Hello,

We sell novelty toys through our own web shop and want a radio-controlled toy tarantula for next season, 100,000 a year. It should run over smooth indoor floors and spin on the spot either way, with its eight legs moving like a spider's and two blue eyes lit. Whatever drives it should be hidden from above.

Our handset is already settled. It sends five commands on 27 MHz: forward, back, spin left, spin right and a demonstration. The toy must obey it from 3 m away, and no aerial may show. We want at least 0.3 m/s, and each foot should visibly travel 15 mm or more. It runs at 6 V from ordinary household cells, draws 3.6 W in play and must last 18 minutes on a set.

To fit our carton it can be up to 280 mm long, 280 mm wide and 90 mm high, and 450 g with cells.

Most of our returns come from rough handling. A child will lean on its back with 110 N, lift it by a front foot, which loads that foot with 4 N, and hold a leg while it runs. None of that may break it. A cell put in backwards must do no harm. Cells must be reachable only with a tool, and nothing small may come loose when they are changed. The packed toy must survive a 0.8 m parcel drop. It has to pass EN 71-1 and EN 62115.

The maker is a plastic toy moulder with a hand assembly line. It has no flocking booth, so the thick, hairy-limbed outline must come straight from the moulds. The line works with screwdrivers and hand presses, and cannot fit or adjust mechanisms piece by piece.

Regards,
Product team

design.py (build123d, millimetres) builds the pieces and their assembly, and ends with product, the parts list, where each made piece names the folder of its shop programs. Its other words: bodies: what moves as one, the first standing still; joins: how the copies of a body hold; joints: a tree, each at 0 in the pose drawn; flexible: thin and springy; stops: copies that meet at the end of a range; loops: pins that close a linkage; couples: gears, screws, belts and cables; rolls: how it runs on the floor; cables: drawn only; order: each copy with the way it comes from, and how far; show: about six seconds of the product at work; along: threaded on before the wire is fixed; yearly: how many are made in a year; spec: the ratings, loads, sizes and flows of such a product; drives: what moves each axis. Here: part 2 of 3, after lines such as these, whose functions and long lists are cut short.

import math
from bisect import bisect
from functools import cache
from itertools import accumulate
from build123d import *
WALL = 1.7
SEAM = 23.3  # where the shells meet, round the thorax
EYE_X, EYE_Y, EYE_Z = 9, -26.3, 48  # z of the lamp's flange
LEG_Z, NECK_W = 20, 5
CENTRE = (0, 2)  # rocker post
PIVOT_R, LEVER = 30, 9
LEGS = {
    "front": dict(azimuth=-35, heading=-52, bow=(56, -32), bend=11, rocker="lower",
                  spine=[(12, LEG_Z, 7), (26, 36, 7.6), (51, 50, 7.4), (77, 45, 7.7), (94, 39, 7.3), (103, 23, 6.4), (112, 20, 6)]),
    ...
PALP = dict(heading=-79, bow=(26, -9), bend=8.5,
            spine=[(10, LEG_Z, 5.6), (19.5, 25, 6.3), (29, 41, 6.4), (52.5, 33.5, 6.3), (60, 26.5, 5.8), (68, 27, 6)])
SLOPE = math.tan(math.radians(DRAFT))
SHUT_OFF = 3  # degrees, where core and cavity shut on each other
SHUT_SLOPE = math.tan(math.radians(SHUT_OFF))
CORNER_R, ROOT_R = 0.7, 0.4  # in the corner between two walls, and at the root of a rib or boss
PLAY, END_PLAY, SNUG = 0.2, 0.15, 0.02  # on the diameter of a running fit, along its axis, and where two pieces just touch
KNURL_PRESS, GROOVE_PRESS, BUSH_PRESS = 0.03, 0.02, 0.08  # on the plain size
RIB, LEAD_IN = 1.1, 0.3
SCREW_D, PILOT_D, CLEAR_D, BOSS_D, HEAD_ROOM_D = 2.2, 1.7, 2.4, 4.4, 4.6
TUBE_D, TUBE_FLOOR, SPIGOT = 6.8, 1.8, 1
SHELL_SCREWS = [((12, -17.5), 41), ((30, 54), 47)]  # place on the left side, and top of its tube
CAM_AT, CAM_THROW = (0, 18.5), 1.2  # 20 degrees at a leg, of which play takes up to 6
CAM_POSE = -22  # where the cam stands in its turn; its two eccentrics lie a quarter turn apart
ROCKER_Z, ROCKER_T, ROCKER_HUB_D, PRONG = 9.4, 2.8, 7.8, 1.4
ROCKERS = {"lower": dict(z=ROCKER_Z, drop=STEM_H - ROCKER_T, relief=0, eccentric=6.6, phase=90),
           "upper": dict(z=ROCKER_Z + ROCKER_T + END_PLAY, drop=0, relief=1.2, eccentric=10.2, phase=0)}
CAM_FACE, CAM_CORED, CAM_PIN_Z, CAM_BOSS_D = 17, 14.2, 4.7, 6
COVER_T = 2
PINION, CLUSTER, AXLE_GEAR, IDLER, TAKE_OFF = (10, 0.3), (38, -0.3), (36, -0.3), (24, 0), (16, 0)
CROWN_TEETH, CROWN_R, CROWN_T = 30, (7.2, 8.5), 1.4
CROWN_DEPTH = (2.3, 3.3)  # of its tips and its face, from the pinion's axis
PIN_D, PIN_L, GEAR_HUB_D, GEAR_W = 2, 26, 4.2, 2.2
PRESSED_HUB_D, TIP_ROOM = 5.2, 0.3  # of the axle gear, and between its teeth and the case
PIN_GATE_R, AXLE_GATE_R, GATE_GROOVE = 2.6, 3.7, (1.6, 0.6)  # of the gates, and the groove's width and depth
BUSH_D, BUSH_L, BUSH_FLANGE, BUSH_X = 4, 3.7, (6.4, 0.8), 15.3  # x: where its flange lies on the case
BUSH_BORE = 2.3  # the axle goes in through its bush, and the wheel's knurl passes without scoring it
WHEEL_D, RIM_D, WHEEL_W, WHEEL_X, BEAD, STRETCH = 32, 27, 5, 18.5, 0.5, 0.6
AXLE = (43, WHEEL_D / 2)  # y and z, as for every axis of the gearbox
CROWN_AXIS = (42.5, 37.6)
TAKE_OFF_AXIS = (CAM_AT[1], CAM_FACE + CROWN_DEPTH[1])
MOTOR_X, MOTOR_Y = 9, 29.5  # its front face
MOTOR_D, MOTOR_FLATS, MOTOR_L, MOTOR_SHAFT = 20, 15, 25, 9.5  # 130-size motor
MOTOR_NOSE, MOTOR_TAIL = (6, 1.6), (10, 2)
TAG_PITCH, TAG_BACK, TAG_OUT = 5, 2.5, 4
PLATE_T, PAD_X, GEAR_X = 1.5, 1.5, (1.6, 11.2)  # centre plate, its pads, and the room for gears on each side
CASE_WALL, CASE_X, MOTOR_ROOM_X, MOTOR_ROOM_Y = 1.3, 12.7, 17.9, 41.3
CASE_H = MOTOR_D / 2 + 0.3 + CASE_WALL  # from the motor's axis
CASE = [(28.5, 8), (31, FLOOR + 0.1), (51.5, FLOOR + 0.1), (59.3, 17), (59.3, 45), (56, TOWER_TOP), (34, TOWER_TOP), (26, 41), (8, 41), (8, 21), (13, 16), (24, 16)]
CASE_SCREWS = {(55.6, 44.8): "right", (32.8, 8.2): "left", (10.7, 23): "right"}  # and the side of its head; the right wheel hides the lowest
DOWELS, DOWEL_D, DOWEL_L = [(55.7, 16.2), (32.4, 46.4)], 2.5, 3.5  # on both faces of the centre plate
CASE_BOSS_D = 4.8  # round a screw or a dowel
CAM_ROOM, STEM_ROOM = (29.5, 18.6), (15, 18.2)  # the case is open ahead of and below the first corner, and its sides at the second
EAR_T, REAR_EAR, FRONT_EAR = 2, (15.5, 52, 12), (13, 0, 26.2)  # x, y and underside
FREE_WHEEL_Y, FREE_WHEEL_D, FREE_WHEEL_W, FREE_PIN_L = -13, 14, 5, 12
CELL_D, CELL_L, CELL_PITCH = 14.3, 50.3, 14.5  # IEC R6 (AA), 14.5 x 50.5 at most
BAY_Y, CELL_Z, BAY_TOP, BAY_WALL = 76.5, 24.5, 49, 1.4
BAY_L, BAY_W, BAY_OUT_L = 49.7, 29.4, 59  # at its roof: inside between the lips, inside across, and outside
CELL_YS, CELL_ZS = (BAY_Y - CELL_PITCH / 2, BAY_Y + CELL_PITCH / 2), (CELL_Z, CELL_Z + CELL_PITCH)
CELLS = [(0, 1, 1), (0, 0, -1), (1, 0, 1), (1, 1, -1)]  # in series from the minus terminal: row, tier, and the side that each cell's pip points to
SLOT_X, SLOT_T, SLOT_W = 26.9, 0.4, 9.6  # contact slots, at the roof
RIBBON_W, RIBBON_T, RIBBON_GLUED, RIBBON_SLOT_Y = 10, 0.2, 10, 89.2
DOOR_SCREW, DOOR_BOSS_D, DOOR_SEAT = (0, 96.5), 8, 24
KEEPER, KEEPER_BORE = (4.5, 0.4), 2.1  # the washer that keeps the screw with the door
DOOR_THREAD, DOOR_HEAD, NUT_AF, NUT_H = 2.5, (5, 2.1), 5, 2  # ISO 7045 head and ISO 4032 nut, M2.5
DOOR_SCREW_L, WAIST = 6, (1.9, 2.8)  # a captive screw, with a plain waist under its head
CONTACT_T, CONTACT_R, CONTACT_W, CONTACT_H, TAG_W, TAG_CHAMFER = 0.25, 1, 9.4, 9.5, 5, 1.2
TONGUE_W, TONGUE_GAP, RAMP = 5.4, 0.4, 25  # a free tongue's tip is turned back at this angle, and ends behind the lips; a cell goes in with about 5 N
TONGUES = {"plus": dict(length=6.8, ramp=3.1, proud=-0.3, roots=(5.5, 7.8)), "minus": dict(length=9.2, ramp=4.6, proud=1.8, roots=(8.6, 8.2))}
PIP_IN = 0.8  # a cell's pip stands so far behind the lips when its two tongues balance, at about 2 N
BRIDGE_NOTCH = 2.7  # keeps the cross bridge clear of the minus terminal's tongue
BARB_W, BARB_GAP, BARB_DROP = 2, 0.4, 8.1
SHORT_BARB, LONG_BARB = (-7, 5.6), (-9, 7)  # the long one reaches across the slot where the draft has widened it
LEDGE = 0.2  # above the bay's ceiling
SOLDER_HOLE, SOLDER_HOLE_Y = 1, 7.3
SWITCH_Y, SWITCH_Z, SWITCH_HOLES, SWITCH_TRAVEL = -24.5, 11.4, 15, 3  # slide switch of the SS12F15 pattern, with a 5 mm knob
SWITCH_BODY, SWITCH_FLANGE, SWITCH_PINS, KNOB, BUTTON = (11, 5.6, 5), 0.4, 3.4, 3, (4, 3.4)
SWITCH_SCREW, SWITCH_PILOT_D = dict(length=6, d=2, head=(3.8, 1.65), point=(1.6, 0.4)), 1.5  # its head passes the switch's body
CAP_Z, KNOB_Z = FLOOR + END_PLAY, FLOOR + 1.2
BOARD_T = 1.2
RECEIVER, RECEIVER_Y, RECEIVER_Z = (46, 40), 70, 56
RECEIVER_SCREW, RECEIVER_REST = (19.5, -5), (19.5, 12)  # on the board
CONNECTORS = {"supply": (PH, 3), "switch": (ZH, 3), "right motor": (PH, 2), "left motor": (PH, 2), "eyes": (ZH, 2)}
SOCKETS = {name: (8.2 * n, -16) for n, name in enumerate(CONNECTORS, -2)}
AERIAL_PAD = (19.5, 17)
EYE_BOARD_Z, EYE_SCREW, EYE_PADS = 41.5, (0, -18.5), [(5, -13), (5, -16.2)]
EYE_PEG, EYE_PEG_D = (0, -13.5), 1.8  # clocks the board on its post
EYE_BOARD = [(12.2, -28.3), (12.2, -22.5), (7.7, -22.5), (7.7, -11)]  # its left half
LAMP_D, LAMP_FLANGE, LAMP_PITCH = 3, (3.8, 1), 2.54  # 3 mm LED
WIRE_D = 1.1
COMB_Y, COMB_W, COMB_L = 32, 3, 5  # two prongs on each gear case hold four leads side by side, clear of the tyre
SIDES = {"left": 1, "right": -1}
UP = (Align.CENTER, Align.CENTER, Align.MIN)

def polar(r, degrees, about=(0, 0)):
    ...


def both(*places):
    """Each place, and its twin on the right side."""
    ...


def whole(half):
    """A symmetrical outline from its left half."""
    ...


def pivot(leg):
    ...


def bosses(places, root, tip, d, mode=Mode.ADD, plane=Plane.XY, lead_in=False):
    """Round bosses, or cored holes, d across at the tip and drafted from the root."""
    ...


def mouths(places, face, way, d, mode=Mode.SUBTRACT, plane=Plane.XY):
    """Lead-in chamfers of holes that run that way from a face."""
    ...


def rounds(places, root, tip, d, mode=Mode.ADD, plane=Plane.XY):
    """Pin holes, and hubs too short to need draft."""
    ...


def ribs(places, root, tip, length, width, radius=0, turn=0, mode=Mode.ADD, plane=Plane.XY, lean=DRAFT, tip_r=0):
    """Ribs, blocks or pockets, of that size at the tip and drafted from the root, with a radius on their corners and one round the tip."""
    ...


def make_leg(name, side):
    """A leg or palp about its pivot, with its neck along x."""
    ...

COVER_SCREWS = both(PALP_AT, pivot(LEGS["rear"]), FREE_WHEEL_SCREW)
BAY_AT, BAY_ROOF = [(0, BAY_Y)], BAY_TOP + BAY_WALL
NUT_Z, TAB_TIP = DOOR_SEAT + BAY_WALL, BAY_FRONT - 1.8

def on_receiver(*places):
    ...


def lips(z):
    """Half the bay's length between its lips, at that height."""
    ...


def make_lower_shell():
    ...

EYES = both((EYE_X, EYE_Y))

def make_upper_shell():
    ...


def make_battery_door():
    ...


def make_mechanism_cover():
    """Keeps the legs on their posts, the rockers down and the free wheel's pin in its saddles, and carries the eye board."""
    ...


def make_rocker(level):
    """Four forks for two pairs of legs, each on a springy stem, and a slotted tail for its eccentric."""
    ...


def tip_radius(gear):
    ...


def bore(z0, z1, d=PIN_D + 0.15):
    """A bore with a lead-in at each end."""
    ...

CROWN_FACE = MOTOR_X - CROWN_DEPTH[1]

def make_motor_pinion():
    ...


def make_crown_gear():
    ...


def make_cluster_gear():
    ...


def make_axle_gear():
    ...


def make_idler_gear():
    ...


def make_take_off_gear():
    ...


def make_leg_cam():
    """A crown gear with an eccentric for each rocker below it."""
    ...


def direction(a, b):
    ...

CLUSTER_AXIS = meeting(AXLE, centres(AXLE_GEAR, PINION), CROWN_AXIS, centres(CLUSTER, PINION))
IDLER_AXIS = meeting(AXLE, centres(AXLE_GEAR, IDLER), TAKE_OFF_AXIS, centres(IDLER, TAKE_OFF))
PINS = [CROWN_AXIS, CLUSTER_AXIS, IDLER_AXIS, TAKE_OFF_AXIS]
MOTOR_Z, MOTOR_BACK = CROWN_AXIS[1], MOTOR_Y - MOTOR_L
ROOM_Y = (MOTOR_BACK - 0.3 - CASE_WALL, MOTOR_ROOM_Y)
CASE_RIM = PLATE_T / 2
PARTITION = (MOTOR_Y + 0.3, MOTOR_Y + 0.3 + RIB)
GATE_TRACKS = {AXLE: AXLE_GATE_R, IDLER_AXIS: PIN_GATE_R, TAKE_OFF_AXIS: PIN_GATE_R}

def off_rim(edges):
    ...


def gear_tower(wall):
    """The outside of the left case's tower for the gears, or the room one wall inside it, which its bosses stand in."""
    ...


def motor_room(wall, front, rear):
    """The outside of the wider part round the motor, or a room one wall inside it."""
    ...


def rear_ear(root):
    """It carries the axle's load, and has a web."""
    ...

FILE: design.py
@cache
def case_outside():
    """The left case before it is hollowed. Its ears are forked, so that the mould draws them sideways."""
    buried = CASE_X - CORNER_R - CASE_WALL
    with BuildPart() as part:
        add(gear_tower(0))
        add(motor_room(0, *ROOM_Y))
        fillet(off_rim(part.edges(Select.NEW)), CORNER_R)
        _, y, z = FRONT_EAR
        ribs([(y + 1.2, z + EAR_T / 2 + 0.05)], CASE_RIM, FRONT_EAR[0] + 2.6, 8.6, EAR_T, plane=Plane.YZ)
        fillet([edge for edge in off_rim(part.edges(Select.NEW)) if edge.bounding_box().min.Z > z + EAR_T], CORNER_R)
        add(rear_ear(buried))
        fillet(part.edges(Select.NEW), ROOT_R)
        bosses([AXLE], buried, BUSH_X, BUSH_D + 2 * CASE_WALL, plane=Plane.YZ)
        ribs([(COMB_Y, MOTOR_Z + way * (WIRE_D + RIB + 0.12) / 2) for way in (1, -1)], MOTOR_ROOM_X - 0.5, MOTOR_ROOM_X + COMB_L, COMB_W, RIB, plane=Plane.YZ)
        fillet(part.edges(Select.NEW), ROOT_R)
        for at, radius in GATE_TRACKS.items():
            rounds([at], CASE_X - CASE_WALL, CASE_X + GATE_GROOVE[1], 2 * (radius + GATE_GROOVE[0]), plane=Plane.YZ)  # keeps the wall behind the groove
        rounds(PINS, buried, PIN_L / 2 + 1, GEAR_HUB_D, plane=Plane.YZ)
        bosses(CASE_SCREWS, buried, CASE_X, CASE_BOSS_D - 0.2, plane=Plane.YZ)  # flat seats for the heads
        for x, y, z in (REAR_EAR, FRONT_EAR):
            with BuildSketch(Plane.XY.offset(z - 1)):
                with Locations((x + 2, y)):
                    SlotCenterToCenter(4, CLEAR_D)
            extrude(amount=EAR_T + 1.5, mode=Mode.SUBTRACT)
    return part.part


@cache
def case_hollow(side):
    """All that a gear case's core fills. The edges of its openings lean, as the core shuts on the cavity there."""
    inside = CASE_X - CASE_WALL
    with BuildPart() as part:
        bosses([AXLE], CASE_RIM, inside, 2 * (tip_radius(AXLE_GEAR) + TIP_ROOM), plane=Plane.YZ)  # a trough in the floor
        fillet(part.edges().sort_by(Axis.X)[-1], ROOT_R)
        add(gear_tower(CASE_WALL))
        ribs([(CAM_ROOM[0] - 15, CAM_ROOM[1] - 10)], CASE_RIM, inside, 30, 20, plane=Plane.YZ, lean=SHUT_OFF)
        ribs([(STEM_ROOM[0] - 5, STEM_ROOM[1] - 5)], CASE_RIM, CASE_X + GATE_GROOVE[1], 10, 10, plane=Plane.YZ, lean=SHUT_OFF)
        for at, radius in GATE_TRACKS.items():
            with BuildSketch(Plane.YZ.offset(inside)):
                with Locations(at):
                    Circle(radius + GATE_GROOVE[0] / 2)
                    Circle(radius - GATE_GROOVE[0] / 2, mode=Mode.SUBTRACT)
            extrude(amount=GATE_GROOVE[1], dir=(1, 0, 0))
        # A partition and the end wall hold the motor by its two bearing bosses
        ribs([(sum(PARTITION) / 2, MOTOR_Z)], MOTOR_ROOM_X, CASE_RIM, RIB, 2 * (CASE_H - RIB), mode=Mode.SUBTRACT, plane=Plane.YZ)
        add(motor_room(CASE_WALL, ROOM_Y[0] + CASE_WALL, PARTITION[0]))
        add(motor_room(CASE_WALL, PARTITION[1], ROOM_Y[1] - CASE_WALL))
        flare = SHUT_SLOPE * (MOTOR_X - CASE_RIM)
        for y, d in ((MOTOR_Y + 2, MOTOR_NOSE[0] + 0.1), (MOTOR_BACK + 1, MOTOR_TAIL[0] + 0.1)):
            with BuildSketch(Plane.XZ.offset(-y)):
                with Locations((MOTOR_X, MOTOR_Z)):
                    Circle(d / 2)
                    Polygon((0, d / 2), (CASE_RIM - MOTOR_X, d / 2 + flare), (CASE_RIM - MOTOR_X, -d / 2 - flare), (0, -d / 2), align=None)
            extrude(amount=4, dir=(0, -1, 0))
        with Locations(Location((MOTOR_X + MOTOR_TAIL[0] / 2, ROOM_Y[0], MOTOR_Z), (0, 0, SHUT_OFF))):
            Box(2 * MOTOR_ROOM_X, 3, MOTOR_D, align=(Align.CENTER, Align.MAX, Align.CENTER), mode=Mode.SUBTRACT)  # the cavity shuts the end wall's notch
        bosses(DOWELS[1:], MOTOR_ROOM_X, CASE_RIM, CASE_BOSS_D, Mode.SUBTRACT, Plane.YZ)
        for at, end in zip(DOWELS, (inside, CASE_X + 0.3)):  # the upper one stands where the case is wider
            bosses([at], CASE_RIM, end, DOWEL_D, plane=Plane.YZ)
        # The pins are trapped in blind seats; each screw passes one case and bites in the other
        rounds([AXLE], CASE_RIM, BUSH_X, BUSH_D - BUSH_PRESS, plane=Plane.YZ)
        rounds(PINS, CASE_RIM, PIN_L / 2 + 0.1, PIN_D + 0.05, plane=Plane.YZ)
        mouths(PINS, inside - 0.15, 1, PIN_D, Mode.ADD, Plane.YZ)
        for at, head in CASE_SCREWS.items():
            bosses([at], CASE_RIM, CASE_X, CLEAR_D if head == side else PILOT_D - 0.2, plane=Plane.YZ)
        ribs([(MOTOR_BACK + TAG_BACK, MOTOR_Z)], MOTOR_X, MOTOR_ROOM_X, 3.2, TAG_PITCH + 3, radius=1, plane=Plane.YZ)
    return part.part


def make_gear_case(side):
    with BuildPart() as part:
        add(case_outside())
        add(case_hollow(side), mode=Mode.SUBTRACT)
        if side == "right":
            mirror(about=Plane.YZ, mode=Mode.REPLACE)
    return part.part


def make_centre_plate():
    """Parts the two trains, lines up the cases, carries the inner ends of the axles and the middles of the pins, and keeps the cam down."""
    with BuildPart() as part:
        with BuildSketch(Plane.YZ):
            fillet(Polygon(*CASE, align=None).vertices(), CORNER_R + CASE_WALL)
            with Locations((sum(ROOM_Y) / 2, MOTOR_Z)):
                RectangleRounded(ROOM_Y[1] - ROOM_Y[0], 2 * CASE_H, CORNER_R + CASE_WALL)
            with Locations(CAM_ROOM):
                Rectangle(30, 20, align=Align.MAX, mode=Mode.SUBTRACT)
            with Locations(TAKE_OFF_AXIS):
                Circle(CROWN_DEPTH[1] - 2 * END_PLAY)
            with Locations(IDLER_AXIS):
                Circle(GEAR_HUB_D / 2)
        extrude(amount=PLATE_T / 2, both=True)
        rounds([AXLE, *PINS], -PAD_X, PAD_X, GEAR_HUB_D, plane=Plane.YZ)
        with BuildSketch(Plane.YZ):
            with Locations((MOTOR_BACK + 4, MOTOR_Z), (MOTOR_Y - 4, MOTOR_Z)):
                Rectangle(RIB, 12)
        extrude(amount=MOTOR_X - MOTOR_FLATS / 2 - 0.05, both=True)
        for side in SIDES.values():
            bosses(DOWELS, side * PLATE_T / 2, side * (PLATE_T / 2 + DOWEL_L), DOWEL_D, plane=Plane.YZ, lead_in=True)
            # Cradles for the motor's two bosses, which close the notches of the case
            for y, d in ((MOTOR_Y + 0.3 + RIB / 2, MOTOR_NOSE[0]), (ROOM_Y[0] + CASE_WALL / 2, MOTOR_TAIL[0])):
                ribs([(y, MOTOR_Z)], side * PLATE_T / 2, side * (MOTOR_X - d / 3), RIB, d - PLAY, plane=Plane.YZ)
                rounds([(side * MOTOR_X, MOTOR_Z)], -y - RIB, RIB - y, d + PLAY, Mode.SUBTRACT, Plane.XZ)
        rounds([AXLE], -PAD_X, PAD_X, PIN_D + 0.15, Mode.SUBTRACT, Plane.YZ)
        rounds(PINS, -PAD_X, PAD_X, PIN_D + 0.1, Mode.SUBTRACT, Plane.YZ)
        for side in SIDES.values():
            mouths([AXLE, *PINS], side * PAD_X, -side, PIN_D, plane=Plane.YZ)
        rounds(CASE_SCREWS, -PAD_X, PAD_X, CLEAR_D, Mode.SUBTRACT, Plane.YZ)
    return part.part


AXLE_X, AXLE_CHAMFER = (0.1, WHEEL_X + WHEEL_W), 0.2


def make_axle():
    """Knurled where the gear and the wheel are pressed on."""
    with BuildPart() as part:
        rounds([(0, 0)], *AXLE_X, PIN_D)
        chamfer(part.edges().filter_by(GeomType.CIRCLE), AXLE_CHAMFER)
    return part.part


def make_axle_bush():
    """Its flange lies between the gear case and a fork of the lower shell; its nose takes the wheel's thrust."""
    nose = WHEEL_X - END_PLAY - BUSH_X
    with BuildPart() as part:
        rounds([(0, 0)], nose, -BUSH_L, BUSH_D)
        chamfer(part.edges().sort_by(Axis.Z)[0], LEAD_IN)
        rounds([(0, 0)], 0, BUSH_FLANGE[1], BUSH_FLANGE[0])
        bore(-BUSH_L, nose, BUSH_BORE)
    return part.part


def rim_line(d):
    """A rim's section, with the bead that keeps the tyre on."""
    return [(d / 2, -WHEEL_W / 2), (d / 2, -1), (d / 2 + BEAD, -0.3), (d / 2 + BEAD, 0.3), (d / 2, 1), (d / 2, WHEEL_W / 2)]


def make_wheel():
    half, web, hub, rim = WHEEL_W / 2, 0.7, 2.6, RIM_D / 2 - 1.4
    with BuildPart() as part:
        with BuildSketch(Plane.XZ):
            dish = [(0, half), (hub, half), (hub + 0.1, web), (rim - 0.1, web), (rim, half)]
            Polygon(*[(r, -z) for r, z in dish], *rim_line(RIM_D), *dish[::-1], align=None)
        revolve(axis=Axis.Z)
        bore(-half, half, PIN_D - KNURL_PRESS)
    return part.part


def make_tyre():
    """Moulded under size, and stretched over the rim."""
    with BuildPart() as part:
        with BuildSketch(Plane.XZ) as section:
            Polygon(*rim_line(RIM_D - STRETCH)[::-1], (WHEEL_D / 2, -WHEEL_W / 2), (WHEEL_D / 2, WHEEL_W / 2), align=None)
            fillet(section.vertices().group_by(Axis.X)[-1], 1.2)
        revolve(axis=Axis.Z)
    return part.part


def make_free_wheel():
    """Crowned, so that it skids sideways when the spider spins."""
    half, hub, rim, web = FREE_WHEEL_W / 2, 2.2, FREE_WHEEL_D / 2 - 2.2, 0.8
    with BuildPart() as part:
        with BuildSketch(Plane.XZ) as section:
            dish = [(0, half), (hub, half), (hub + 0.1, web), (rim - 0.1, web), (rim, half - 0.4), (FREE_WHEEL_D / 2, half - 0.4)]
            Polygon(*[(r, -z) for r, z in dish], *dish[::-1], align=None)
            fillet(section.vertices().group_by(Axis.X)[-1], 1.6)
        revolve(axis=Axis.Z)
        bore(-half, half)
    return part.part


# ================================================================ Contacts, switch cap and boards
# A contact lies with its back on z = 0 and its top edge on y = 0; its tongues hang toward -y and stand toward +z
CONTACT_HEAD = BAY_TOP - CELL_ZS[1]  # from a cell's middle up to its contact's top edge
# The tier that its top edge belongs to, its extra width and height, pole, tier and x of each tongue, length of the tag, the barb, and the ledge that it catches on
TERMINAL = dict(tier=1, wider=0, higher=0, tag=8.6, barb=SHORT_BARB, ledge=LEDGE)
UPRIGHT = dict(tier=1, wider=0, higher=CELL_PITCH, tag=7.6, barb=SHORT_BARB, ledge=LEDGE)
CONTACTS = {**{pole: dict(TERMINAL, tongues=[(pole, 1, 0)]) for pole in TONGUES},
            "front": dict(UPRIGHT, tongues=[("plus", 1, 0), ("minus", 0, 0)]),
            "rear": dict(UPRIGHT, tongues=[("minus", 1, 0), ("plus", 0, 0)]),
            "across": dict(tier=0, wider=CELL_PITCH, higher=0, tag=0, barb=LONG_BARB, ledge=-BARB_DROP,
                           tongues=[("plus", 0, -CELL_PITCH / 2), ("minus", 0, CELL_PITCH / 2)])}


def allowance(angle):
    """The length of strip that a bend takes."""
    return math.radians(abs(angle)) * (CONTACT_R + CONTACT_T / 2)


def tongue_slope(pole, proud):
    """The angle of a tongue whose crest stands so far out from the lips."""
    length, bends = TONGUES[pole]["length"], 2 * CONTACT_R + CONTACT_T
    rise = SLOT_X - BAY_L / 2 + proud - CONTACT_T - bends
    return round(math.degrees(math.atan2(bends, length) + math.asin(rise / math.hypot(bends, length))), 1)


def tongues(kind):
    """For each tongue as its cell holds it: its root, the length of its window, its runs, and how many degrees further out it stands without the cell."""
    for pole, tier, x in CONTACTS[kind]["tongues"]:
        size = TONGUES[pole]
        held = tongue_slope(pole, SNUG + (-PIP_IN if pole == "plus" else 2 * lips(CELL_ZS[tier]) + PIP_IN - CELL_L))
        free = tongue_slope(pole, size["proud"])
        runs = [(held, size["length"]), (-free - RAMP, size["ramp"])]
        root = (x, CELL_ZS[tier] + size["roots"][tier] - CELL_ZS[CONTACTS[kind]["tier"]] - CONTACT_HEAD)
        yield root, sum(allowance(angle) + length for angle, length in runs) + TONGUE_GAP, runs, round(free - held, 1)


def contact_outline(kind):
    """The corners of a contact's plate, from its right side over the top to its left."""
    contact = CONTACTS[kind]
    half, high, tag = (CONTACT_W + contact["wider"]) / 2, CONTACT_H + contact["higher"], contact["tag"]
    if tag:
        return whole([(half, -high), (half, 0), (TAG_W / 2, 0), (TAG_W / 2, tag - TAG_CHAMFER), (TAG_W / 2 - TAG_CHAMFER, tag)])
    return [(half, -high), (half, 0), (CONTACT_W - half, 0), (CONTACT_W - half, -BRIDGE_NOTCH), (-half, -BRIDGE_NOTCH), (-half, -high)]


def leaf(root, width, runs):
    """A leaf bent out of a contact's plate: each run is a bend and the straight after it."""
    mid, heading, at, before = CONTACT_R + CONTACT_T / 2, 180, (0, CONTACT_T / 2), 0
    corners = [(CONTACT_R, CONTACT_T / 2)]
    for angle, length in runs:
        tangent = mid * math.tan(math.radians(abs(angle)) / 2)
        at = polar(before + tangent, heading, at)
        corners.append(at)
        heading, before = heading - angle, tangent + length
    with BuildLine(Plane.YZ, mode=Mode.PRIVATE) as path:
        FilletPolyline(*corners, polar(before, heading, at), radius=mid)
    with BuildSketch(Plane.XZ.offset(-CONTACT_R), mode=Mode.PRIVATE) as section:
        Rectangle(width, CONTACT_T, align=(Align.CENTER, Align.MIN))
    strip = sweep(section.sketch, path.line, mode=Mode.PRIVATE)
    with Locations(root):
        add(strip)


def barb(kind):
    """Its root, the length of its window, and its run."""
    run = CONTACTS[kind]["barb"]
    return (0, CONTACTS[kind]["ledge"] + run[1] + 0.2), run[1] + 0.7, [run]


def make_contact(kind):
    """Spring tongues, each with its tip turned back as a lead-in for the cell, and a barb that keeps it in its slot."""
    top = (Align.CENTER, Align.MAX)
    barb_root, barb_window, barb_runs = barb(kind)
    with BuildPart() as part:
        with BuildSketch():
            Polygon(*contact_outline(kind), align=None)
            for root, window, *_ in tongues(kind):
                with Locations(root):
                    Rectangle(TONGUE_W + 2 * TONGUE_GAP, window, align=top, mode=Mode.SUBTRACT)
            with Locations(barb_root):
                Rectangle(BARB_W + 2 * BARB_GAP, barb_window, align=top, mode=Mode.SUBTRACT)
            if kind in TONGUES:
                with Locations((0, SOLDER_HOLE_Y)):
                    Circle(SOLDER_HOLE / 2, mode=Mode.SUBTRACT)
        extrude(amount=CONTACT_T)
        for root, _, runs, _ in tongues(kind):
            leaf(root, TONGUE_W, runs)
        leaf(barb_root, BARB_W, barb_runs)
    return part.part


def make_switch_cap():
    """A socket for the switch's knob, and a button that stands out under the belly. It is trapped between the knob and the floor."""
    with BuildPart() as part:
        with BuildSketch(Plane.XY.offset(CAP_Z)):
            RectangleRounded(KNOB + 2.4, KNOB + 2.4, 0.5)
        extrude(amount=3)
        with BuildSketch(Plane.XY.offset(CAP_Z)):
            RectangleRounded(*BUTTON, 0.5)
        extrude(amount=-2.9)
        with BuildSketch(Plane.XY.offset(KNOB_Z)):
            Rectangle(KNOB + PLAY, KNOB + PLAY)
        extrude(amount=3, mode=Mode.SUBTRACT)
    return part.part


def socket_pins(name, at):
    series, ways = CONNECTORS[name]
    return [(at[0] + (n - (ways - 1) / 2) * series["pitch"], at[1]) for n in range(ways)]


def make_receiver_board():
    with BuildPart() as part:
        with BuildSketch():
            RectangleRounded(*RECEIVER, 2)
        extrude(amount=BOARD_T)
        rounds(both(RECEIVER_SCREW), 0, BOARD_T, CLEAR_D, Mode.SUBTRACT)
        for name, at in SOCKETS.items():
            rounds(socket_pins(name, at), 0, BOARD_T, CONNECTORS[name][0]["hole"], Mode.SUBTRACT)
        rounds(both(AERIAL_PAD), 0, BOARD_T, 1, Mode.SUBTRACT)
    return part.part


def make_eye_board():
    with BuildPart() as part:
        with BuildSketch() as outline:
            Polygon(*whole(EYE_BOARD), align=None)
            fillet(outline.vertices(), 1)
        extrude(amount=BOARD_T)
        rounds([EYE_SCREW], 0, BOARD_T, CLEAR_D, Mode.SUBTRACT)
        rounds([EYE_PEG], 0, BOARD_T, EYE_PEG_D + PLAY, Mode.SUBTRACT)
        rounds([(x + way * LAMP_PITCH / 2, y) for x, y in EYES for way in (1, -1)], 0, BOARD_T, 0.9, Mode.SUBTRACT)
        rounds(EYE_PADS, 0, BOARD_T, 1, Mode.SUBTRACT)
    return part.part


def make_motor():
    """The can of a 130 motor, with its front face on z = 0 and two solder tags on one flat."""
    with BuildPart() as part:
        with BuildSketch():
            Circle(MOTOR_D / 2)
            Rectangle(MOTOR_D, MOTOR_FLATS, mode=Mode.INTERSECT)
        extrude(amount=-MOTOR_L)
        fillet(part.edges().filter_by(Plane.XY), 0.5)
        rounds([(0, 0)], 0, MOTOR_NOSE[1], MOTOR_NOSE[0])
        rounds([(0, 0)], -MOTOR_L, -MOTOR_L - MOTOR_TAIL[1], MOTOR_TAIL[0])
        with Locations(*both((TAG_PITCH / 2, (MOTOR_FLATS + TAG_OUT) / 2, TAG_BACK - MOTOR_L))):
            Box(0.3, TAG_OUT, 2)
        rounds([(0, 0)], -2, 4 - MOTOR_L, 13, Mode.SUBTRACT)
        rounds([(0, 0)], MOTOR_NOSE[1], -MOTOR_L - MOTOR_TAIL[1], PIN_D + 0.06, Mode.SUBTRACT)
    return part.part


def make_motor_rotor():
    with BuildPart() as part:
        rounds([(0, 0)], MOTOR_SHAFT, -MOTOR_L - MOTOR_TAIL[1], PIN_D)
        rounds([(0, 0)], -2.1, 4.1 - MOTOR_L, 5)
        rounds([(0, 0)], -5, -16, 12.4)
    return part.part


def make_capacitor():
    """A ceramic disc ahead of the motor's end, in the motor's frame; its leads lie on the tags."""
    y, z = MOTOR_FLATS / 2 + TAG_OUT - 1.3, -MOTOR_L - 3
    with BuildPart() as part:
        with Locations(Location((0, y, z), (90, 0, 0))):
            Cylinder(3.4, 2)
        fillet(part.edges().filter_by(GeomType.CIRCLE), 0.7)
        rounds(both((TAG_PITCH / 2 - 0.4, y)), z, TAG_BACK + 1 - MOTOR_L, 0.5)
    return part.part


def make_switch():
    length, wide, high = SWITCH_BODY
    with BuildPart() as part:
        Box(SWITCH_HOLES + 4.5, wide, SWITCH_FLANGE, align=UP)
        Box(length, wide, high + SWITCH_FLANGE, align=UP)
        with Locations(*[(n * SWITCH_TRAVEL, 0, high) for n in (-1, 0, 1)]):
            Box(0.4, 1.6, SWITCH_PINS, align=UP)
        with Locations((0, 0, SWITCH_FLANGE)):
            Box(KNOB + 2 + SWITCH_TRAVEL, wide - 1, 2.1, align=UP, mode=Mode.SUBTRACT)
        Box(KNOB + SWITCH_TRAVEL + 0.2, KNOB + 0.2, 1, mode=Mode.SUBTRACT)
        rounds(both((SWITCH_HOLES / 2, 0)), 0, 1, CLEAR_D, Mode.SUBTRACT)
    return part.part


def make_switch_slider():
    with BuildPart() as part:
        with Locations((0, 0, SWITCH_FLANGE + 0.05)):
            Box(KNOB + 2, SWITCH_BODY[1] - 1.1, 2, align=UP)
        with Locations((0, 0, KNOB_Z - SWITCH_Z)):
            Box(KNOB, KNOB, SWITCH_Z - KNOB_Z + 1, align=UP)
    return part.part


def make_lamp():
    with BuildPart() as part:
        rounds([(0, 0)], 0, 5.2, LAMP_D)
        fillet(part.edges().sort_by(Axis.Z)[-1], LAMP_D / 2 - 0.05)
        rounds([(0, 0)], 0, LAMP_FLANGE[1], LAMP_FLANGE[0])
        with BuildSketch():
            with Locations(*both((LAMP_PITCH / 2, 0))):
                Rectangle(0.5, 0.5)
        extrude(amount=EYE_BOARD_Z - 1 - EYE_Z)
    return part.part


def socket_size(name):
    """Its length, width, height and wall."""
    series, ways = CONNECTORS[name]
    return (ways - 1) * series["pitch"] + series["ends"], series["wide"], series["high"], series["wall"]


def make_socket(name):
    length, wide, high, wall = socket_size(name)
    with BuildPart() as part:
        Box(length, wide, high, align=UP)
        with Locations((0, 0, 1.2)):
            Box(length - 2 * wall, wide - 2 * wall, high, align=UP, mode=Mode.SUBTRACT)
        with Locations((0, wide / 2, 2)):
            Box(1.2, 2, high, align=UP, mode=Mode.SUBTRACT)  # keyway
        rounds(socket_pins(name, (0, 0)), 0, -3, CONNECTORS[name][0]["pin"])
    return part.part


def make_plug(name):
    (length, wide, high, wall), top = socket_size(name), CONNECTORS[name][0]["top"]
    with BuildPart() as part:
        with Locations((0, 0, 1.2)):
            Box(length - 2 * wall + 0.04, wide - 2 * wall + 0.04, top - 1.2, align=UP)
        with Locations((0, 0, high + 0.6)):
            Box(length, wide, top - high - 0.6, align=UP)
        with Locations((0, wide / 2 - 0.5, 2.2)):
            Box(1, 1, high - 1.5, align=UP)  # key
    return part.part


def make_cell():
    with BuildPart() as part:
        rounds([(0, 0)], 0, CELL_L - 1.2, CELL_D)
        chamfer(part.edges().filter_by(GeomType.CIRCLE), 0.4)
        rounds([(0, 0)], 0, CELL_L, 5.1)
    return part.part


def make_pull_ribbon():
    """Glued on the bay's roof, it runs in through a slot, over the upper cells and round the front ones. A pull on its tail draws the cells out."""
    wrap, roof = CELL_D / 2 + 0.05 + RIBBON_T / 2, BAY_ROOF + RIBBON_T / 2
    front, high, low = CELL_YS[0] - wrap, CELL_ZS[1] + wrap, CELL_ZS[0] - wrap
    with BuildPart() as part:
        with BuildLine(Plane.YZ):
            FilletPolyline((RIBBON_SLOT_Y - RIBBON_GLUED, roof), (RIBBON_SLOT_Y, roof), (RIBBON_SLOT_Y, high), (front, high), (front, low), (CELL_YS[1], low),
                           radius=[0.5, 2, wrap, wrap])
        with BuildSketch(Plane.XZ.offset(RIBBON_GLUED - RIBBON_SLOT_Y)):
            with Locations((0, roof)):
                Rectangle(RIBBON_W, RIBBON_T)
        sweep()
    return part.part


def make_pin(length):
    with BuildPart() as part:
        rounds([(0, 0)], 0, length, PIN_D)
        chamfer(part.edges().filter_by(GeomType.CIRCLE), 0.2)
    return part.part


def make_screw(length, d=SCREW_D, head=(4.2, 1.8), point=(1.76, 0.4)):
    """A cross-recessed pan head screw; point is the length and the end diameter of its tip."""
    with BuildPart() as part:
        with BuildSketch(Plane.XZ) as section:
            Polygon((0, -length), (point[1] / 2, -length), (d / 2, point[0] - length), (d / 2, 0), (head[0] / 2, 0), (head[0] / 2, head[1]), (0, head[1]), align=None)
            fillet(section.vertices().group_by(Axis.Y)[-1].sort_by(Axis.X)[-1], 0.75)
        revolve(axis=Axis.Z)
        with BuildSketch(Plane.XY.offset(head[1])):
            Rectangle(d, 0.5)
            Rectangle(0.5, d)
        extrude(amount=-1, mode=Mode.SUBTRACT)
    return part.part


def make_door_screw():
    with BuildPart() as part:
        add(make_screw(DOOR_SCREW_L, DOOR_THREAD, DOOR_HEAD, (0.3, WAIST[0])))
        with BuildSketch():
            Circle(DOOR_THREAD)
            Circle(WAIST[0] / 2, mode=Mode.SUBTRACT)
        extrude(amount=-WAIST[1], mode=Mode.SUBTRACT)
    return part.part


def make_retaining_washer():
    """The door screw's thread is turned through its narrow bore once; it then lies on the waist, and keeps the screw with the door."""
    with BuildPart() as part:
        with BuildSketch():
            Circle(KEEPER[0] / 2)
            Circle(KEEPER_BORE / 2, mode=Mode.SUBTRACT)
        extrude(amount=KEEPER[1])
    return part.part


def make_nut():
    with BuildPart() as part:
        with BuildSketch():
            RegularPolygon(NUT_AF / 2, 6, major_radius=False)
            Circle(DOOR_THREAD / 2, mode=Mode.SUBTRACT)
        extrude(amount=NUT_H)
    return part.part


# ================================================================ Where the pieces stand
X, Y, Z, DOWN = (1, 0, 0), (0, 1, 0), (0, 0, 1), (0, 0, -1)
SWITCH_ON = -SWITCH_TRAVEL / 2
PINION_Y = MOTOR_Y + 3
BOARD_TOP = RECEIVER_Z + BOARD_T


def eccentric(level):
    return polar(CAM_THROW, CAM_POSE + ROCKERS[level]["phase"], CAM_AT)


def rocked(level):
    """How far its eccentric has turned a rocker."""
    return direction(CENTRE, eccentric(level)) - 90


def swung(leg):
    """How far its rocker has turned a leg."""
    if "rocker" not in leg:
        return 0
    turn = rocked(leg["rocker"])
    return turn - math.degrees(math.asin(PIVOT_R * math.sin(math.radians(turn)) / LEVER))


def mirrored(angle, side):
    return angle if side == 1 else 180 - angle


def leg_place(name, side):
    leg = LEGS.get(name, PALP)
    x, y = pivot(leg)
    return Location((side * x, y, 0), (0, 0, mirrored(leg["heading"], side) + swung(leg)))


def meshed(angle, gear, axis, mate, mate_axis):
    """Where a tooth of its mate stands, when one of the gear's stands at that angle."""
    line = direction(axis, mate_axis)
    return line + 180 + 180 / mate[0] - (angle - line) * gear[0] / mate[0]


CROWN_RATIO, HALF_PITCH = CROWN_TEETH / PINION[0], 180 / PINION[0]
TAKE_OFF_TURN = CROWN_RATIO * CAM_POSE - 90 + HALF_PITCH
IDLER_TURN = meshed(TAKE_OFF_TURN, TAKE_OFF, TAKE_OFF_AXIS, IDLER, IDLER_AXIS)
AXLE_TURN = meshed(IDLER_TURN, IDLER, IDLER_AXIS, AXLE_GEAR, AXLE)
CLUSTER_TURN = meshed(AXLE_TURN, AXLE_GEAR, AXLE, PINION, CLUSTER_AXIS)
CROWN_TURN = meshed(CLUSTER_TURN, CLUSTER, CLUSTER_AXIS, PINION, CROWN_AXIS)
PINION_TURN = CROWN_RATIO * (CROWN_TURN - 180) + HALF_PITCH


def across(axis, side, turn=0, x=0):
    """On an axis of the gearbox, looking out to that side."""
    return Location(Plane((side * x, *axis), x_dir=(0, *polar(1, turn)), z_dir=(side, 0, 0)))


def motor_place(side):
    return Location(Plane((side * MOTOR_X, MOTOR_Y, MOTOR_Z), x_dir=(0, 0, side), z_dir=Y))


def pinion_place(side):
    inward, down = polar(1, PINION_TURN)
    return Location(Plane((side * MOTOR_X, PINION_Y, MOTOR_Z), x_dir=(-side * inward, 0, -down), z_dir=Y))


def contact_place(side, y, top):
    """Against the drafted back of its slot."""
    return Location(Plane((side * (SLOT_X + SLOPE * (BAY_TOP - top)), y, top), x_dir=(0, -side, 0), z_dir=(-side, 0, -SLOPE)))


def cell_place(row, tier, pip):
    return across((CELL_YS[row], CELL_ZS[tier]), pip, x=lips(CELL_ZS[tier]) + PIP_IN - CELL_L)


def socket_place(name):
    return Location((*on_receiver(SOCKETS[name])[0], BOARD_TOP))


def from_below(at, z):
    return Location((*at, z), (180, 0, 0))


EAR_SCREWS = [(x, y, z + EAR_T + 0.1) for x, y, z in both(FRONT_EAR, REAR_EAR)]
CLOSING_SCREWS = [(place, top - SPIGOT - TUBE_FLOOR) for at, top in SHELL_SCREWS for place in both(at)]

if __name__ == "__main__":
    screw, shell_screw, case_screw = (make_screw(length) for length in (6.5, 9.5, 19))
    switch_screw = make_screw(**SWITCH_SCREW)
    short_pin, gear_pin = make_pin(FREE_PIN_L), make_pin(PIN_L)
    motor, rotor, capacitor, pinion = make_motor(), make_motor_rotor(), make_capacitor(), make_motor_pinion()
    crown_gear, cluster_gear, axle_gear = make_crown_gear(), make_cluster_gear(), make_axle_gear()
    axle, bush, wheel, tyre = make_axle(), make_axle_bush(), make_wheel(), make_tyre()
    cell, lamp, socket, plug = make_cell(), make_lamp(), make_socket("left motor"), make_plug("left motor")
    sides = SIDES.values()
    assembly = Compound(children=[
        Location() * make_lower_shell(),  # Lower shell-1
        Location() * make_upper_shell(),  # Upper shell-1
        Location() * make_battery_door(),  # Battery door-1
        leg_place("front", 1) * make_leg("front", "left"),  # Left front leg-1
        leg_place("second", 1) * make_leg("second", "left"),  # Left second leg-1
        leg_place("third", 1) * make_leg("third", "left"),  # Left third leg-1
        leg_place("rear", 1) * make_leg("rear", "left"),  # Left rear leg-1
        leg_place("palp", 1) * make_leg("palp", "left"),  # Left palp-1
        leg_place("front", -1) * make_leg("front", "right"),  # Right front leg-1
        leg_place("second", -1) * make_leg("second", "right"),  # Right second leg-1
        leg_place("third", -1) * make_leg("third", "right"),  # Right third leg-1

        leg_place("rear", -1) * make_leg("rear", "right"),  # Right rear leg-1
        leg_place("palp", -1) * make_leg("palp", "right"),  # Right palp-1
        Location((*CENTRE, ROCKERS["lower"]["z"]), (0, 0, rocked("lower"))) * make_rocker("lower"),  # Lower rocker-1
        Location((*CENTRE, ROCKERS["upper"]["z"]), (0, 0, rocked("upper"))) * make_rocker("upper"),  # Upper rocker-1
        Location((*CAM_AT, 0), (0, 0, CAM_POSE)) * make_leg_cam(),  # Leg cam-1
        Location((*CAM_AT, CAM_PIN_Z)) * short_pin,  # Cam pin-1
        Location() * make_mechanism_cover(),  # Mechanism cover-1
        across((FREE_WHEEL_Y, FREE_WHEEL_D / 2), 1) * make_free_wheel(),  # Free wheel-1
        across((FREE_WHEEL_Y, FREE_WHEEL_D / 2), 1, x=-FREE_PIN_L / 2) * short_pin,  # Free wheel pin-1
        Location() * make_gear_case("left"),  # Left gear case-1
        Location() * make_gear_case("right"),  # Right gear case-1
        Location() * make_centre_plate(),  # Centre plate-1
        *[across(axis, 1, x=-PIN_L / 2) * gear_pin for axis in PINS],  # Gear pin
        *[across(AXLE, side, x=BUSH_X) * bush for side in sides],  # Axle bush
        *[motor_place(side) * motor for side in sides],  # Motor
        *[motor_place(side) * rotor for side in sides],  # Motor rotor
        *[motor_place(side) * capacitor for side in sides],  # Motor capacitor
        *[pinion_place(side) * pinion for side in sides],  # Motor pinion
        *[across(CROWN_AXIS, side, CROWN_TURN) * crown_gear for side in sides],  # Crown gear
        *[across(CLUSTER_AXIS, side, CLUSTER_TURN) * cluster_gear for side in sides],  # Cluster gear
        *[across(AXLE, side, AXLE_TURN) * axle_gear for side in sides],  # Axle gear
        across(IDLER_AXIS, 1, IDLER_TURN) * make_idler_gear(),  # Idler gear-1
        across(TAKE_OFF_AXIS, 1, TAKE_OFF_TURN) * make_take_off_gear(),  # Take-off gear-1
        *[across(AXLE, side) * axle for side in sides],  # Axle
        *[across(AXLE, side, x=WHEEL_X + WHEEL_W / 2) * wheel for side in sides],  # Wheel
        *[across(AXLE, side, x=WHEEL_X + WHEEL_W / 2) * tyre for side in sides],  # Tyre
        contact_place(-1, CELL_YS[0], BAY_TOP) * make_contact("minus"),  # Minus terminal contact-1
        contact_place(-1, CELL_YS[1], BAY_TOP) * make_contact("plus"),  # Plus terminal contact-1
        contact_place(1, CELL_YS[0], BAY_TOP) * make_contact("front"),  # Front upright bridge-1
        contact_place(1, CELL_YS[1], BAY_TOP) * make_contact("rear"),  # Rear upright bridge-1
        contact_place(-1, BAY_Y, CELL_Z + CONTACT_HEAD) * make_contact("across"),  # Cross bridge-1
        *[cell_place(*place) * cell for place in CELLS],  # Cell
        Location() * make_pull_ribbon(),  # Pull ribbon-1
        Location((0, SWITCH_Y, SWITCH_Z)) * make_switch(),  # Switch-1
        Location((SWITCH_ON, SWITCH_Y, SWITCH_Z)) * make_switch_slider(),  # Switch slider-1
        Location((SWITCH_ON, SWITCH_Y, 0)) * make_switch_cap(),  # Switch cap-1
        Location((0, RECEIVER_Y, RECEIVER_Z)) * make_receiver_board(),  # Receiver board-1
        *[socket_place(f"{side} motor") * socket for side in SIDES],  # Socket
        *[socket_place(f"{side} motor") * plug for side in SIDES],  # Plug
        socket_place("supply") * make_socket("supply"),  # Supply socket-1
        socket_place("supply") * make_plug("supply"),  # Supply plug-1
        socket_place("switch") * make_socket("switch"),  # Switch socket-1
        socket_place("switch") * make_plug("switch"),  # Switch plug-1
        socket_place("eyes") * make_socket("eyes"),  # Eye socket-1
        socket_place("eyes") * make_plug("eyes"),  # Eye plug-1
        Location((0, 0, EYE_BOARD_Z)) * make_eye_board(),  # Eye board-1
        *[Location((*at, EYE_Z)) * lamp for at in EYES],  # Eye lamp
        *[Location((*at, SEAM + COVER_T)) * screw for at in COVER_SCREWS],  # Cover screw
        *[Location(at) * screw for at in EAR_SCREWS],  # Gearbox screw
        *[across(at, SIDES[head], x=CASE_X) * case_screw for at, head in CASE_SCREWS.items()],  # Case screw
        *[Location((*at, SWITCH_Z + SWITCH_FLANGE)) * switch_screw for at in both((SWITCH_HOLES / 2, SWITCH_Y))],  # Switch screw
        *[Location((*at, BOARD_TOP)) * screw for at in on_receiver(*both(RECEIVER_SCREW))],  # Receiver screw
        Location((*EYE_SCREW, EYE_BOARD_Z + BOARD_T)) * screw,  # Eye board screw-1
        *[from_below(at, z) * shell_screw for at, z in CLOSING_SCREWS],  # Shell screw
        from_below(DOOR_SCREW, DOOR_SEAT - WALL) * make_door_screw(),  # Door screw-1
        Location((*DOOR_SCREW, DOOR_SEAT - KEEPER[1])) * make_retaining_washer(),  # Retaining washer-1
        Location((*DOOR_SCREW, NUT_Z)) * make_nut(),  # Door nut-1
    ])


# ================================================================ The product
def copies(name, count):
    return [f"{name}-{n}" for n in range(1, count + 1)]


def made(name, material, finish, **more):
    return {name: {"folder": name.lower().replace(" ", "_").replace("-", "_"), "material": material, "finish": finish, **more}}


def hinge(name, at, axis, **more):
    return {"name": name, "type": "hinge", "on": "frame", "moves": name, "at": at, "axis": axis, **more}


def geared(follows, drive, ratio, *between):
    return {"follows": follows, "drive": drive, "ratio": ratio, "between": between}


def put(names, way=None, travel=40, **more):
    return {"put": [names] if isinstance(names, str) else names, **({"from": way, "travel": travel} if way else {}), **more}


def group(name, *steps):
    return {"group": name, "steps": steps}


def lead(colour, *points):
    return {"d": WIRE_D, "finish": f"{colour} plastic", "through": [["frame", at, way] for at, way in points]}


def to_plug(socket, pin, reach=7):
    """The end of a lead: it rises so far ahead of its plug, or behind it, and arches over into it."""
    (x, y), top = socket_pins(socket, on_receiver(SOCKETS[socket])[0])[pin], BOARD_TOP + CONNECTORS[socket][0]["top"]
    return [((x, y - reach, top - 1), Z), ((x, y - reach / 2, top + abs(reach) / 2), Y if reach > 0 else FORE), ((x, y, top), DOWN)]


def in_comb(side, lane):
    """A lead's way through the comb of a gear case; lane 0 lies innermost."""
    return [((side * (MOTOR_ROOM_X + (lane + 0.6) * (WIRE_D + 0.05)), COMB_Y + way * (COMB_W + 1) / 2, MOTOR_Z), Y) for way in (-1, 1)]


def motor_lead(name, side, pin):
    way = side * (2 * pin - 1)
    x, z = side * (MOTOR_X + MOTOR_FLATS / 2 + TAG_OUT - 0.7), MOTOR_Z - way * TAG_PITCH / 2
    return lead("red" if pin else "black", ((x, MOTOR_BACK + TAG_BACK + 1, z), Y), *in_comb(side, way > 0),
                ((side * (19.2 + 0.6 * way), 39.5 + 0.6 * way, 44), (0, 0.2, 1)), ((side * 13, 41.5 + 0.7 * way, 54), (-side, 0.3, 0.6)), *to_plug(f"{name} motor", pin))


def outer_lead(socket, pin, side, lane):
    """From the outer lanes of a comb, over the tyre and up to its plug."""
    return [*in_comb(side, 2 + lane), ((side * (21 + 1.2 * lane), 42 + lane, 44), (0, 0.5, 1)),
            ((side * (17.5 + 1.2 * lane), 45.5 + lane, 54), (-0.5 * side, 0.1, 1)), *to_plug(socket, pin)]


def eye_lead(pin):
    x, y = EYE_PADS[pin]
    return lead("blue" if pin else "white", ((x, y, EYE_BOARD_Z), DOWN), ((x + 6, y + 5, MOTOR_Z - 3), (1, 0.7, 0)),
                ((LANE_X + 1.2 * pin, -1, MOTOR_Z), Y), *outer_lead("eyes", pin, 1, pin))


def switch_lead(pin):
    """From a pin of the switch, up through the cover's notch and back along the right side."""
    x, lane = -SWITCH_TRAVEL * pin, -LANE_X - 1.2 * pin
    return lead("yellow", ((x, SWITCH_Y, SWITCH_Z + SWITCH_BODY[2] + SWITCH_PINS), Z), ((x, SWITCH_Y, SEAM), Z),
                ((-12, SWITCH_Y - 0.5, MOTOR_Z - 4.3 - 1.4 * pin), (-1, 0, 0.1)), ((lane, -12, MOTOR_Z - 1 - 0.6 * pin), Y), ((lane, -1, MOTOR_Z), Y),
                *outer_lead("switch", 1 - pin, -1, pin))


LANE_X = 21.6  # leads run fore and aft beside the motors
TAG_X, TAG_Z = CONTACT_T - SLOT_X, BAY_TOP + SOLDER_HOLE_Y + SOLDER_HOLE / 2
LEFT, RIGHT, FORE = X, (-1, 0, 0), (0, -1, 0)
SIDE_COPY = {"left": 1, "right": 2}
MOVING_LEGS = {f"{side} {name} leg": (leg, way) for side, way in SIDES.items() for name, leg in LEGS.items()}
ROCK = math.degrees(math.asin(CAM_THROW / math.dist(CENTRE, CAM_AT)))
SWEEP = math.degrees(math.asin(PIVOT_R * math.sin(math.radians(ROCK)) / LEVER)) - ROCK
FLOCK = "black felt"
CONTACT_NAMES = ["Minus terminal contact", "Plus terminal contact", "Front upright bridge", "Rear upright bridge", "Cross bridge"]
PLUGGED = {"Plug-1": "Socket-1", "Plug-2": "Socket-2", **{f"{name} plug-1": f"{name} socket-1" for name in ("Supply", "Switch", "Eye")}}


def leg_pivot(leg, side):
    return side * pivot(leg)[0], pivot(leg)[1]


def fork(body, leg, side):
    """A leg's pin in the fork of its rocker."""
    azimuth, rocker = mirrored(leg["azimuth"], side), ROCKERS[leg["rocker"]]
    return {"between": [f"{leg['rocker']} rocker", body], "type": "slot", "axis": Z, "along": (*polar(1, azimuth + rocked(leg["rocker"])), 0),
            "at": (*polar(LEVER, azimuth + 180 + swung(leg), leg_pivot(leg, side)), rocker["z"] + (rocker["relief"] + ROCKER_T) / 2)}


def drive_groups(side, n):
    out = (SIDES[side], 0, 0)
    return [group(f"{side} axle", put(f"Axle-{n}"), put(f"Axle gear-{n}", (-SIDES[side], 0, 0), 15)),
            group(f"{side} motor", put([f"Motor-{n}", f"Motor rotor-{n}"]), put(f"Motor pinion-{n}", Y, 10)),
            group(f"{side} wheel", put(f"Wheel-{n}"), put(f"Tyre-{n}", out, 8))]


product = {
    "name": "Radio-controlled toy",
    "yearly": 100000,
    "pieces": {
        **made("Lower shell", "ABS", FLOCK, inside="black plastic"),
        **made("Upper shell", "ABS", FLOCK),
        **made("Battery door", "ABS", "black plastic"),
        # Legs and palps are rigid PVC, without plasticiser, in an impact-modified grade
        **{name: piece for side in SIDES for limb_name in (*(f"{name} leg" for name in LEGS), "palp")
           for name, piece in made(f"{side} {limb_name}".capitalize(), "PVC", FLOCK).items()},
        **made("Lower rocker", "acetal (POM)", "black plastic"),
        **made("Upper rocker", "acetal (POM)", "black plastic"),
        **made("Leg cam", "PA6", "white plastic"),
        **made("Mechanism cover", "ABS", "black plastic"),
        **made("Free wheel", "acetal (POM)", "black plastic"),
        **made("Left gear case", "ABS", "white plastic"),
        **made("Right gear case", "ABS", "white plastic"),
        **made("Centre plate", "acetal (POM)", "white plastic"),
        **made("Axle bush", "acetal (POM)", "white plastic"),
        **made("Motor pinion", "PA6", "white plastic"),
        **made("Crown gear", "acetal (POM)", "white plastic"),
        **made("Cluster gear", "PA6", "white plastic"),
        **made("Axle gear", "acetal (POM)", "white plastic"),
        **made("Idler gear", "PA6", "white plastic"),
        **made("Take-off gear", "acetal (POM)", "white plastic"),
        **made("Axle", "cold-drawn steel C45", "nickel steel"),
        **made("Wheel", "PA6", "black plastic"),
        **made("Tyre", "TPE", "black rubber"),
        **{name: piece for contact in CONTACT_NAMES for name, piece in made(contact, "spring steel", "nickel steel", flexible=True).items()},
        **made("Switch cap", "ABS", "black plastic"),
        **made("Receiver board", "FR4", "green plastic"),
        **made("Eye board", "FR4", "green plastic"),
        "Motor": {"bought": "130 brushed motor 6 V 1.5 W 11000 rpm, knurled shaft", "finish": "zinc steel", "material": "steel", "grams": 12},
        "Motor rotor": {"bought": "130 brushed motor 6 V 1.5 W 11000 rpm, knurled shaft", "finish": "steel", "material": "steel", "grams": 5},
        "Motor capacitor": {"bought": "ceramic disc capacitor 100 nF 50 V", "finish": "#c8783c plastic", "grams": 0.2},
        "Switch": {"bought": "slide switch SS12F15 1P2T 50 V 0.5 A", "finish": "zinc steel", "material": "steel", "grams": 0.8},
        "Switch slider": {"bought": "slide switch SS12F15 1P2T 50 V 0.5 A", "finish": "black plastic", "grams": 0.1},
        "Eye lamp": {"bought": "blue LED 3 mm 3 V 20 mA", "finish": "#7fa8ff plastic", "grams": 0.15},
        "Socket": {"bought": "JST PH socket B2B-PH-K 2 A", "finish": "white plastic", "grams": 0.15},
        "Plug": {"bought": "JST PH plug PHR-2 2 A", "finish": "white plastic", "grams": 0.1},
        "Supply socket": {"bought": "JST PH socket B3B-PH-K 2 A", "finish": "white plastic", "grams": 0.2},
        "Supply plug": {"bought": "JST PH plug PHR-3 2 A", "finish": "white plastic", "grams": 0.13},
        "Switch socket": {"bought": "JST ZH socket B3B-ZR 1 A", "finish": "white plastic", "grams": 0.1},
        "Switch plug": {"bought": "JST ZH plug ZHR-3 1 A", "finish": "white plastic", "grams": 0.06},
        "Eye socket": {"bought": "JST ZH socket B2B-ZR 1 A", "finish": "white plastic", "grams": 0.08},
        "Eye plug": {"bought": "JST ZH plug ZHR-2 1 A", "finish": "white plastic", "grams": 0.05},
        "Cell": {"bought": "CELL AA", "grams": 23},
        "Pull ribbon": {"bought": "polyester ribbon 10 x 0.2, cut to 85", "finish": "black fabric", "material": "fabric", "grams": 0.1, "flexible": True},
        "Cam pin": {"bought": "ISO 8745 half-length grooved pin 2 x 12", "finish": "steel", "material": "steel", "grams": 0.3},
        "Free wheel pin": {"bought": "ISO 8734 hardened parallel pin 2 x 12", "finish": "steel", "material": "steel", "grams": 0.3},
        "Gear pin": {"bought": "ISO2338 2x26"},
        **{name: {"bought": "TAPPING 2.2x6.5"} for name in ("Cover screw", "Gearbox screw", "Receiver screw", "Eye board screw")},
        "Switch screw": {"bought": "TAPPING 2x6"},
        "Shell screw": {"bought": "TAPPING 2.2x9.5"},
        "Case screw": {"bought": "TAPPING 2.2x19"},
        "Door screw": {"bought": "captive pan head screw M2.5 x 6, cross recess", "finish": "zinc steel", "material": "steel", "grams": 0.4,
                       "threads": [{"male": True, "d": DOOR_THREAD, "pitch": 0.45, "from": (0, 0, -WAIST[1]), "to": (0, 0, -DOOR_SCREW_L)}]},
        "Retaining washer": {"bought": "nylon retaining washer for M2.5", "finish": "white plastic", "material": "PA6", "grams": 0.01, "flexible": True},
        "Door nut": {"bought": "ISO4032 M2.5"},
    },
    "bodies": {
        "frame": ["Lower shell-1"],
        **{f"{side} wheel": [f"{name}-{n}" for name in ("Axle", "Axle gear", "Wheel", "Tyre")] for side, n in SIDE_COPY.items()},
        **{f"{side} cluster": [f"Cluster gear-{n}"] for side, n in SIDE_COPY.items()},
        **{f"{side} crown": [f"Crown gear-{n}"] for side, n in SIDE_COPY.items()},
        **{f"{side} motor": [f"Motor rotor-{n}", f"Motor pinion-{n}"] for side, n in SIDE_COPY.items()},
        "idler": ["Idler gear-1"], "take-off": ["Take-off gear-1"], "cam": ["Leg cam-1"],
        **{f"{level} rocker": [f"{level.capitalize()} rocker-1"] for level in ROCKERS},
        **{name: [f"{name.capitalize()}-1"] for name in MOVING_LEGS},
        "free wheel": ["Free wheel-1"], "switch": ["Switch slider-1", "Switch cap-1"],
    },
    "joins": [
        *[[f"{hub}-{n}", f"{shaft}-{n}", "press"] for n in (1, 2)
          for hub, shaft in (("Axle gear", "Axle"), ("Wheel", "Axle"), ("Tyre", "Wheel"), ("Motor pinion", "Motor rotor"))],
        *[[f"Axle bush-{n}", f"{side.capitalize()} gear case-1", "press"] for side, n in SIDE_COPY.items()],
        ["Cam pin-1", "Lower shell-1", "press"],
        *[[f"{name}-1", "Lower shell-1", "snap"] for name in CONTACT_NAMES],
        ["Pull ribbon-1", "Lower shell-1", "glue"],
        *[[f"Motor capacitor-{n}", f"Motor-{n}", "solder"] for n in (1, 2)],
        *[[lamp, "Eye board-1", "solder"] for lamp in copies("Eye lamp", 2)],
        *[[socket, "Receiver board-1", "solder"] for socket in PLUGGED.values()],
        *[[plug, socket, "press"] for plug, socket in PLUGGED.items()],
    ],
    "joints": [
        *[hinge(f"{side} {name}", (way * x, *axis), X) for side, way in SIDES.items()
          for name, x, axis in (("wheel", CASE_X, AXLE), ("cluster", CROWN_FACE, CLUSTER_AXIS), ("crown", CROWN_FACE, CROWN_AXIS))],
        *[hinge(f"{side} motor", (way * MOTOR_X, MOTOR_Y, MOTOR_Z), Y) for side, way in SIDES.items()],
        hinge("idler", (CROWN_FACE, *IDLER_AXIS), X),
        hinge("take-off", (CROWN_FACE, *TAKE_OFF_AXIS), X),
        hinge("cam", (*CAM_AT, ROCKERS["upper"]["z"]), Z),
        *[hinge(f"{level} rocker", (*CENTRE, rocker["z"] + ROCKER_T / 2), Z, range=[-ROCK - rocked(level), ROCK - rocked(level)]) for level, rocker in ROCKERS.items()],
        *[hinge(name, (*leg_pivot(leg, side), LEG_Z), Z, range=[-SWEEP - swung(leg), SWEEP - swung(leg)]) for name, (leg, side) in MOVING_LEGS.items()],
        hinge("free wheel", (0, FREE_WHEEL_Y, FREE_WHEEL_D / 2), X),
        {"name": "switch", "type": "slide", "on": "frame", "moves": "switch", "at": (SWITCH_ON, SWITCH_Y, SWITCH_Z), "axis": X, "range": [0, SWITCH_TRAVEL]},
    ],
    "stops": [{"joint": "switch", "at": end, "between": ["Switch slider-1", "Switch-1"]} for end in (0, SWITCH_TRAVEL)],
    "couples": [
        *[couple for side, n in SIDE_COPY.items() for couple in (
            geared(f"{side} cluster", f"{side} wheel", -AXLE_GEAR[0] / PINION[0], f"Cluster gear-{n}", f"Axle gear-{n}"),
            geared(f"{side} crown", f"{side} cluster", -CLUSTER[0] / PINION[0], f"Crown gear-{n}", f"Cluster gear-{n}"),
            geared(f"{side} motor", f"{side} crown", -SIDES[side] * CROWN_RATIO, f"Motor pinion-{n}", f"Crown gear-{n}"))],
        geared("idler", "left wheel", -AXLE_GEAR[0] / IDLER[0], "Idler gear-1", "Axle gear-1"),
        geared("take-off", "idler", -IDLER[0] / TAKE_OFF[0], "Take-off gear-1", "Idler gear-1"),
        geared("cam", "take-off", 1 / CROWN_RATIO, "Leg cam-1", "Take-off gear-1"),
    ],
    "loops": [
        *[{"between": [f"{level} rocker", "cam"], "type": "slot", "at": (*eccentric(level), rocker["z"] + ROCKER_T / 2), "axis": Z,
           "along": (*polar(1, 90 + rocked(level)), 0)} for level, rocker in ROCKERS.items()],
        *[fork(name, leg, side) for name, (leg, side) in MOVING_LEGS.items()],
    ],
    # 0.9 mN m at 9,000 rpm, and 3.1 mN m stalled behind cells, bridge and fuses, through 41:1 at 70 %. The legs take 6 mN m at the left wheel,
    # and the decoder feeds the right motor 5 % less to keep the run straight
    "drives": [{"joint": f"{side} wheel", "by": [f"Motor-{n}", f"Motor rotor-{n}"], "rated": 0.025, "peak": 0.088, "speed": 1320} for side, n in SIDE_COPY.items()],
    "rolls": {"along": FORE, "wheels": [["left wheel", "Tyre-1"], ["right wheel", "Tyre-2"], ["free wheel", "Free wheel-1"]]},
    # Rails: 6 V from four AA cells in series, 0.6 A running and 1.5 A stalled, through the receiver's 4 A guard and switching transistors and its 1.1 A resettable fuse;
    # 3.3 V, 20 mA, from the receiver's low-dropout regulator, for its 27 MHz stage, its amplifier and its decoder.
    # Each motor, 0.2 A on a smooth floor, 0.3 A at its rating and 0.8 A stalled: one bridge of the receiver's TB6612 (1.2 A, 3.2 A peak),
    # by its own pair and plug, through a 0.35 A resettable fuse of its own, which opens within seconds when its wheel is held.
    # Eyes: 6 V, 2 x 14 mA, switched by the decoder, by the eye pair.
    # Stop: the belly switch, by its own pair, carries the 0.06 mA that hold the switching transistor on, and so cuts both rails;
    # the decoder lets both motors stop when the signal ends.
    "cables": [
        *[lead(colour, ((TAG_X, CELL_YS[pin], TAG_Z), LEFT), ((TAG_X + 3.5, CELL_YS[pin] - 2.5, TAG_Z + 3.5), (0.6, -0.6, 0.7)), *to_plug("supply", pin, -7))
          for pin, colour in enumerate(("black", "red"))],
        *[switch_lead(pin) for pin in (0, 1)],
        *[motor_lead(name, side, pin) for name, side in SIDES.items() for pin in (0, 1)],
        *[eye_lead(pin) for pin in (0, 1)],
        # Aerial: a bow under the abdomen's dome, far from the motors; its far end is anchored, and open
        lead("white", ((*on_receiver(AERIAL_PAD)[0], BOARD_TOP), Z), ((17, 80, 66), FORE), ((0, 67, 71), RIGHT), ((-17, 80, 66), Y),
             ((*on_receiver(*both(AERIAL_PAD))[1], BOARD_TOP), DOWN)),
    ],
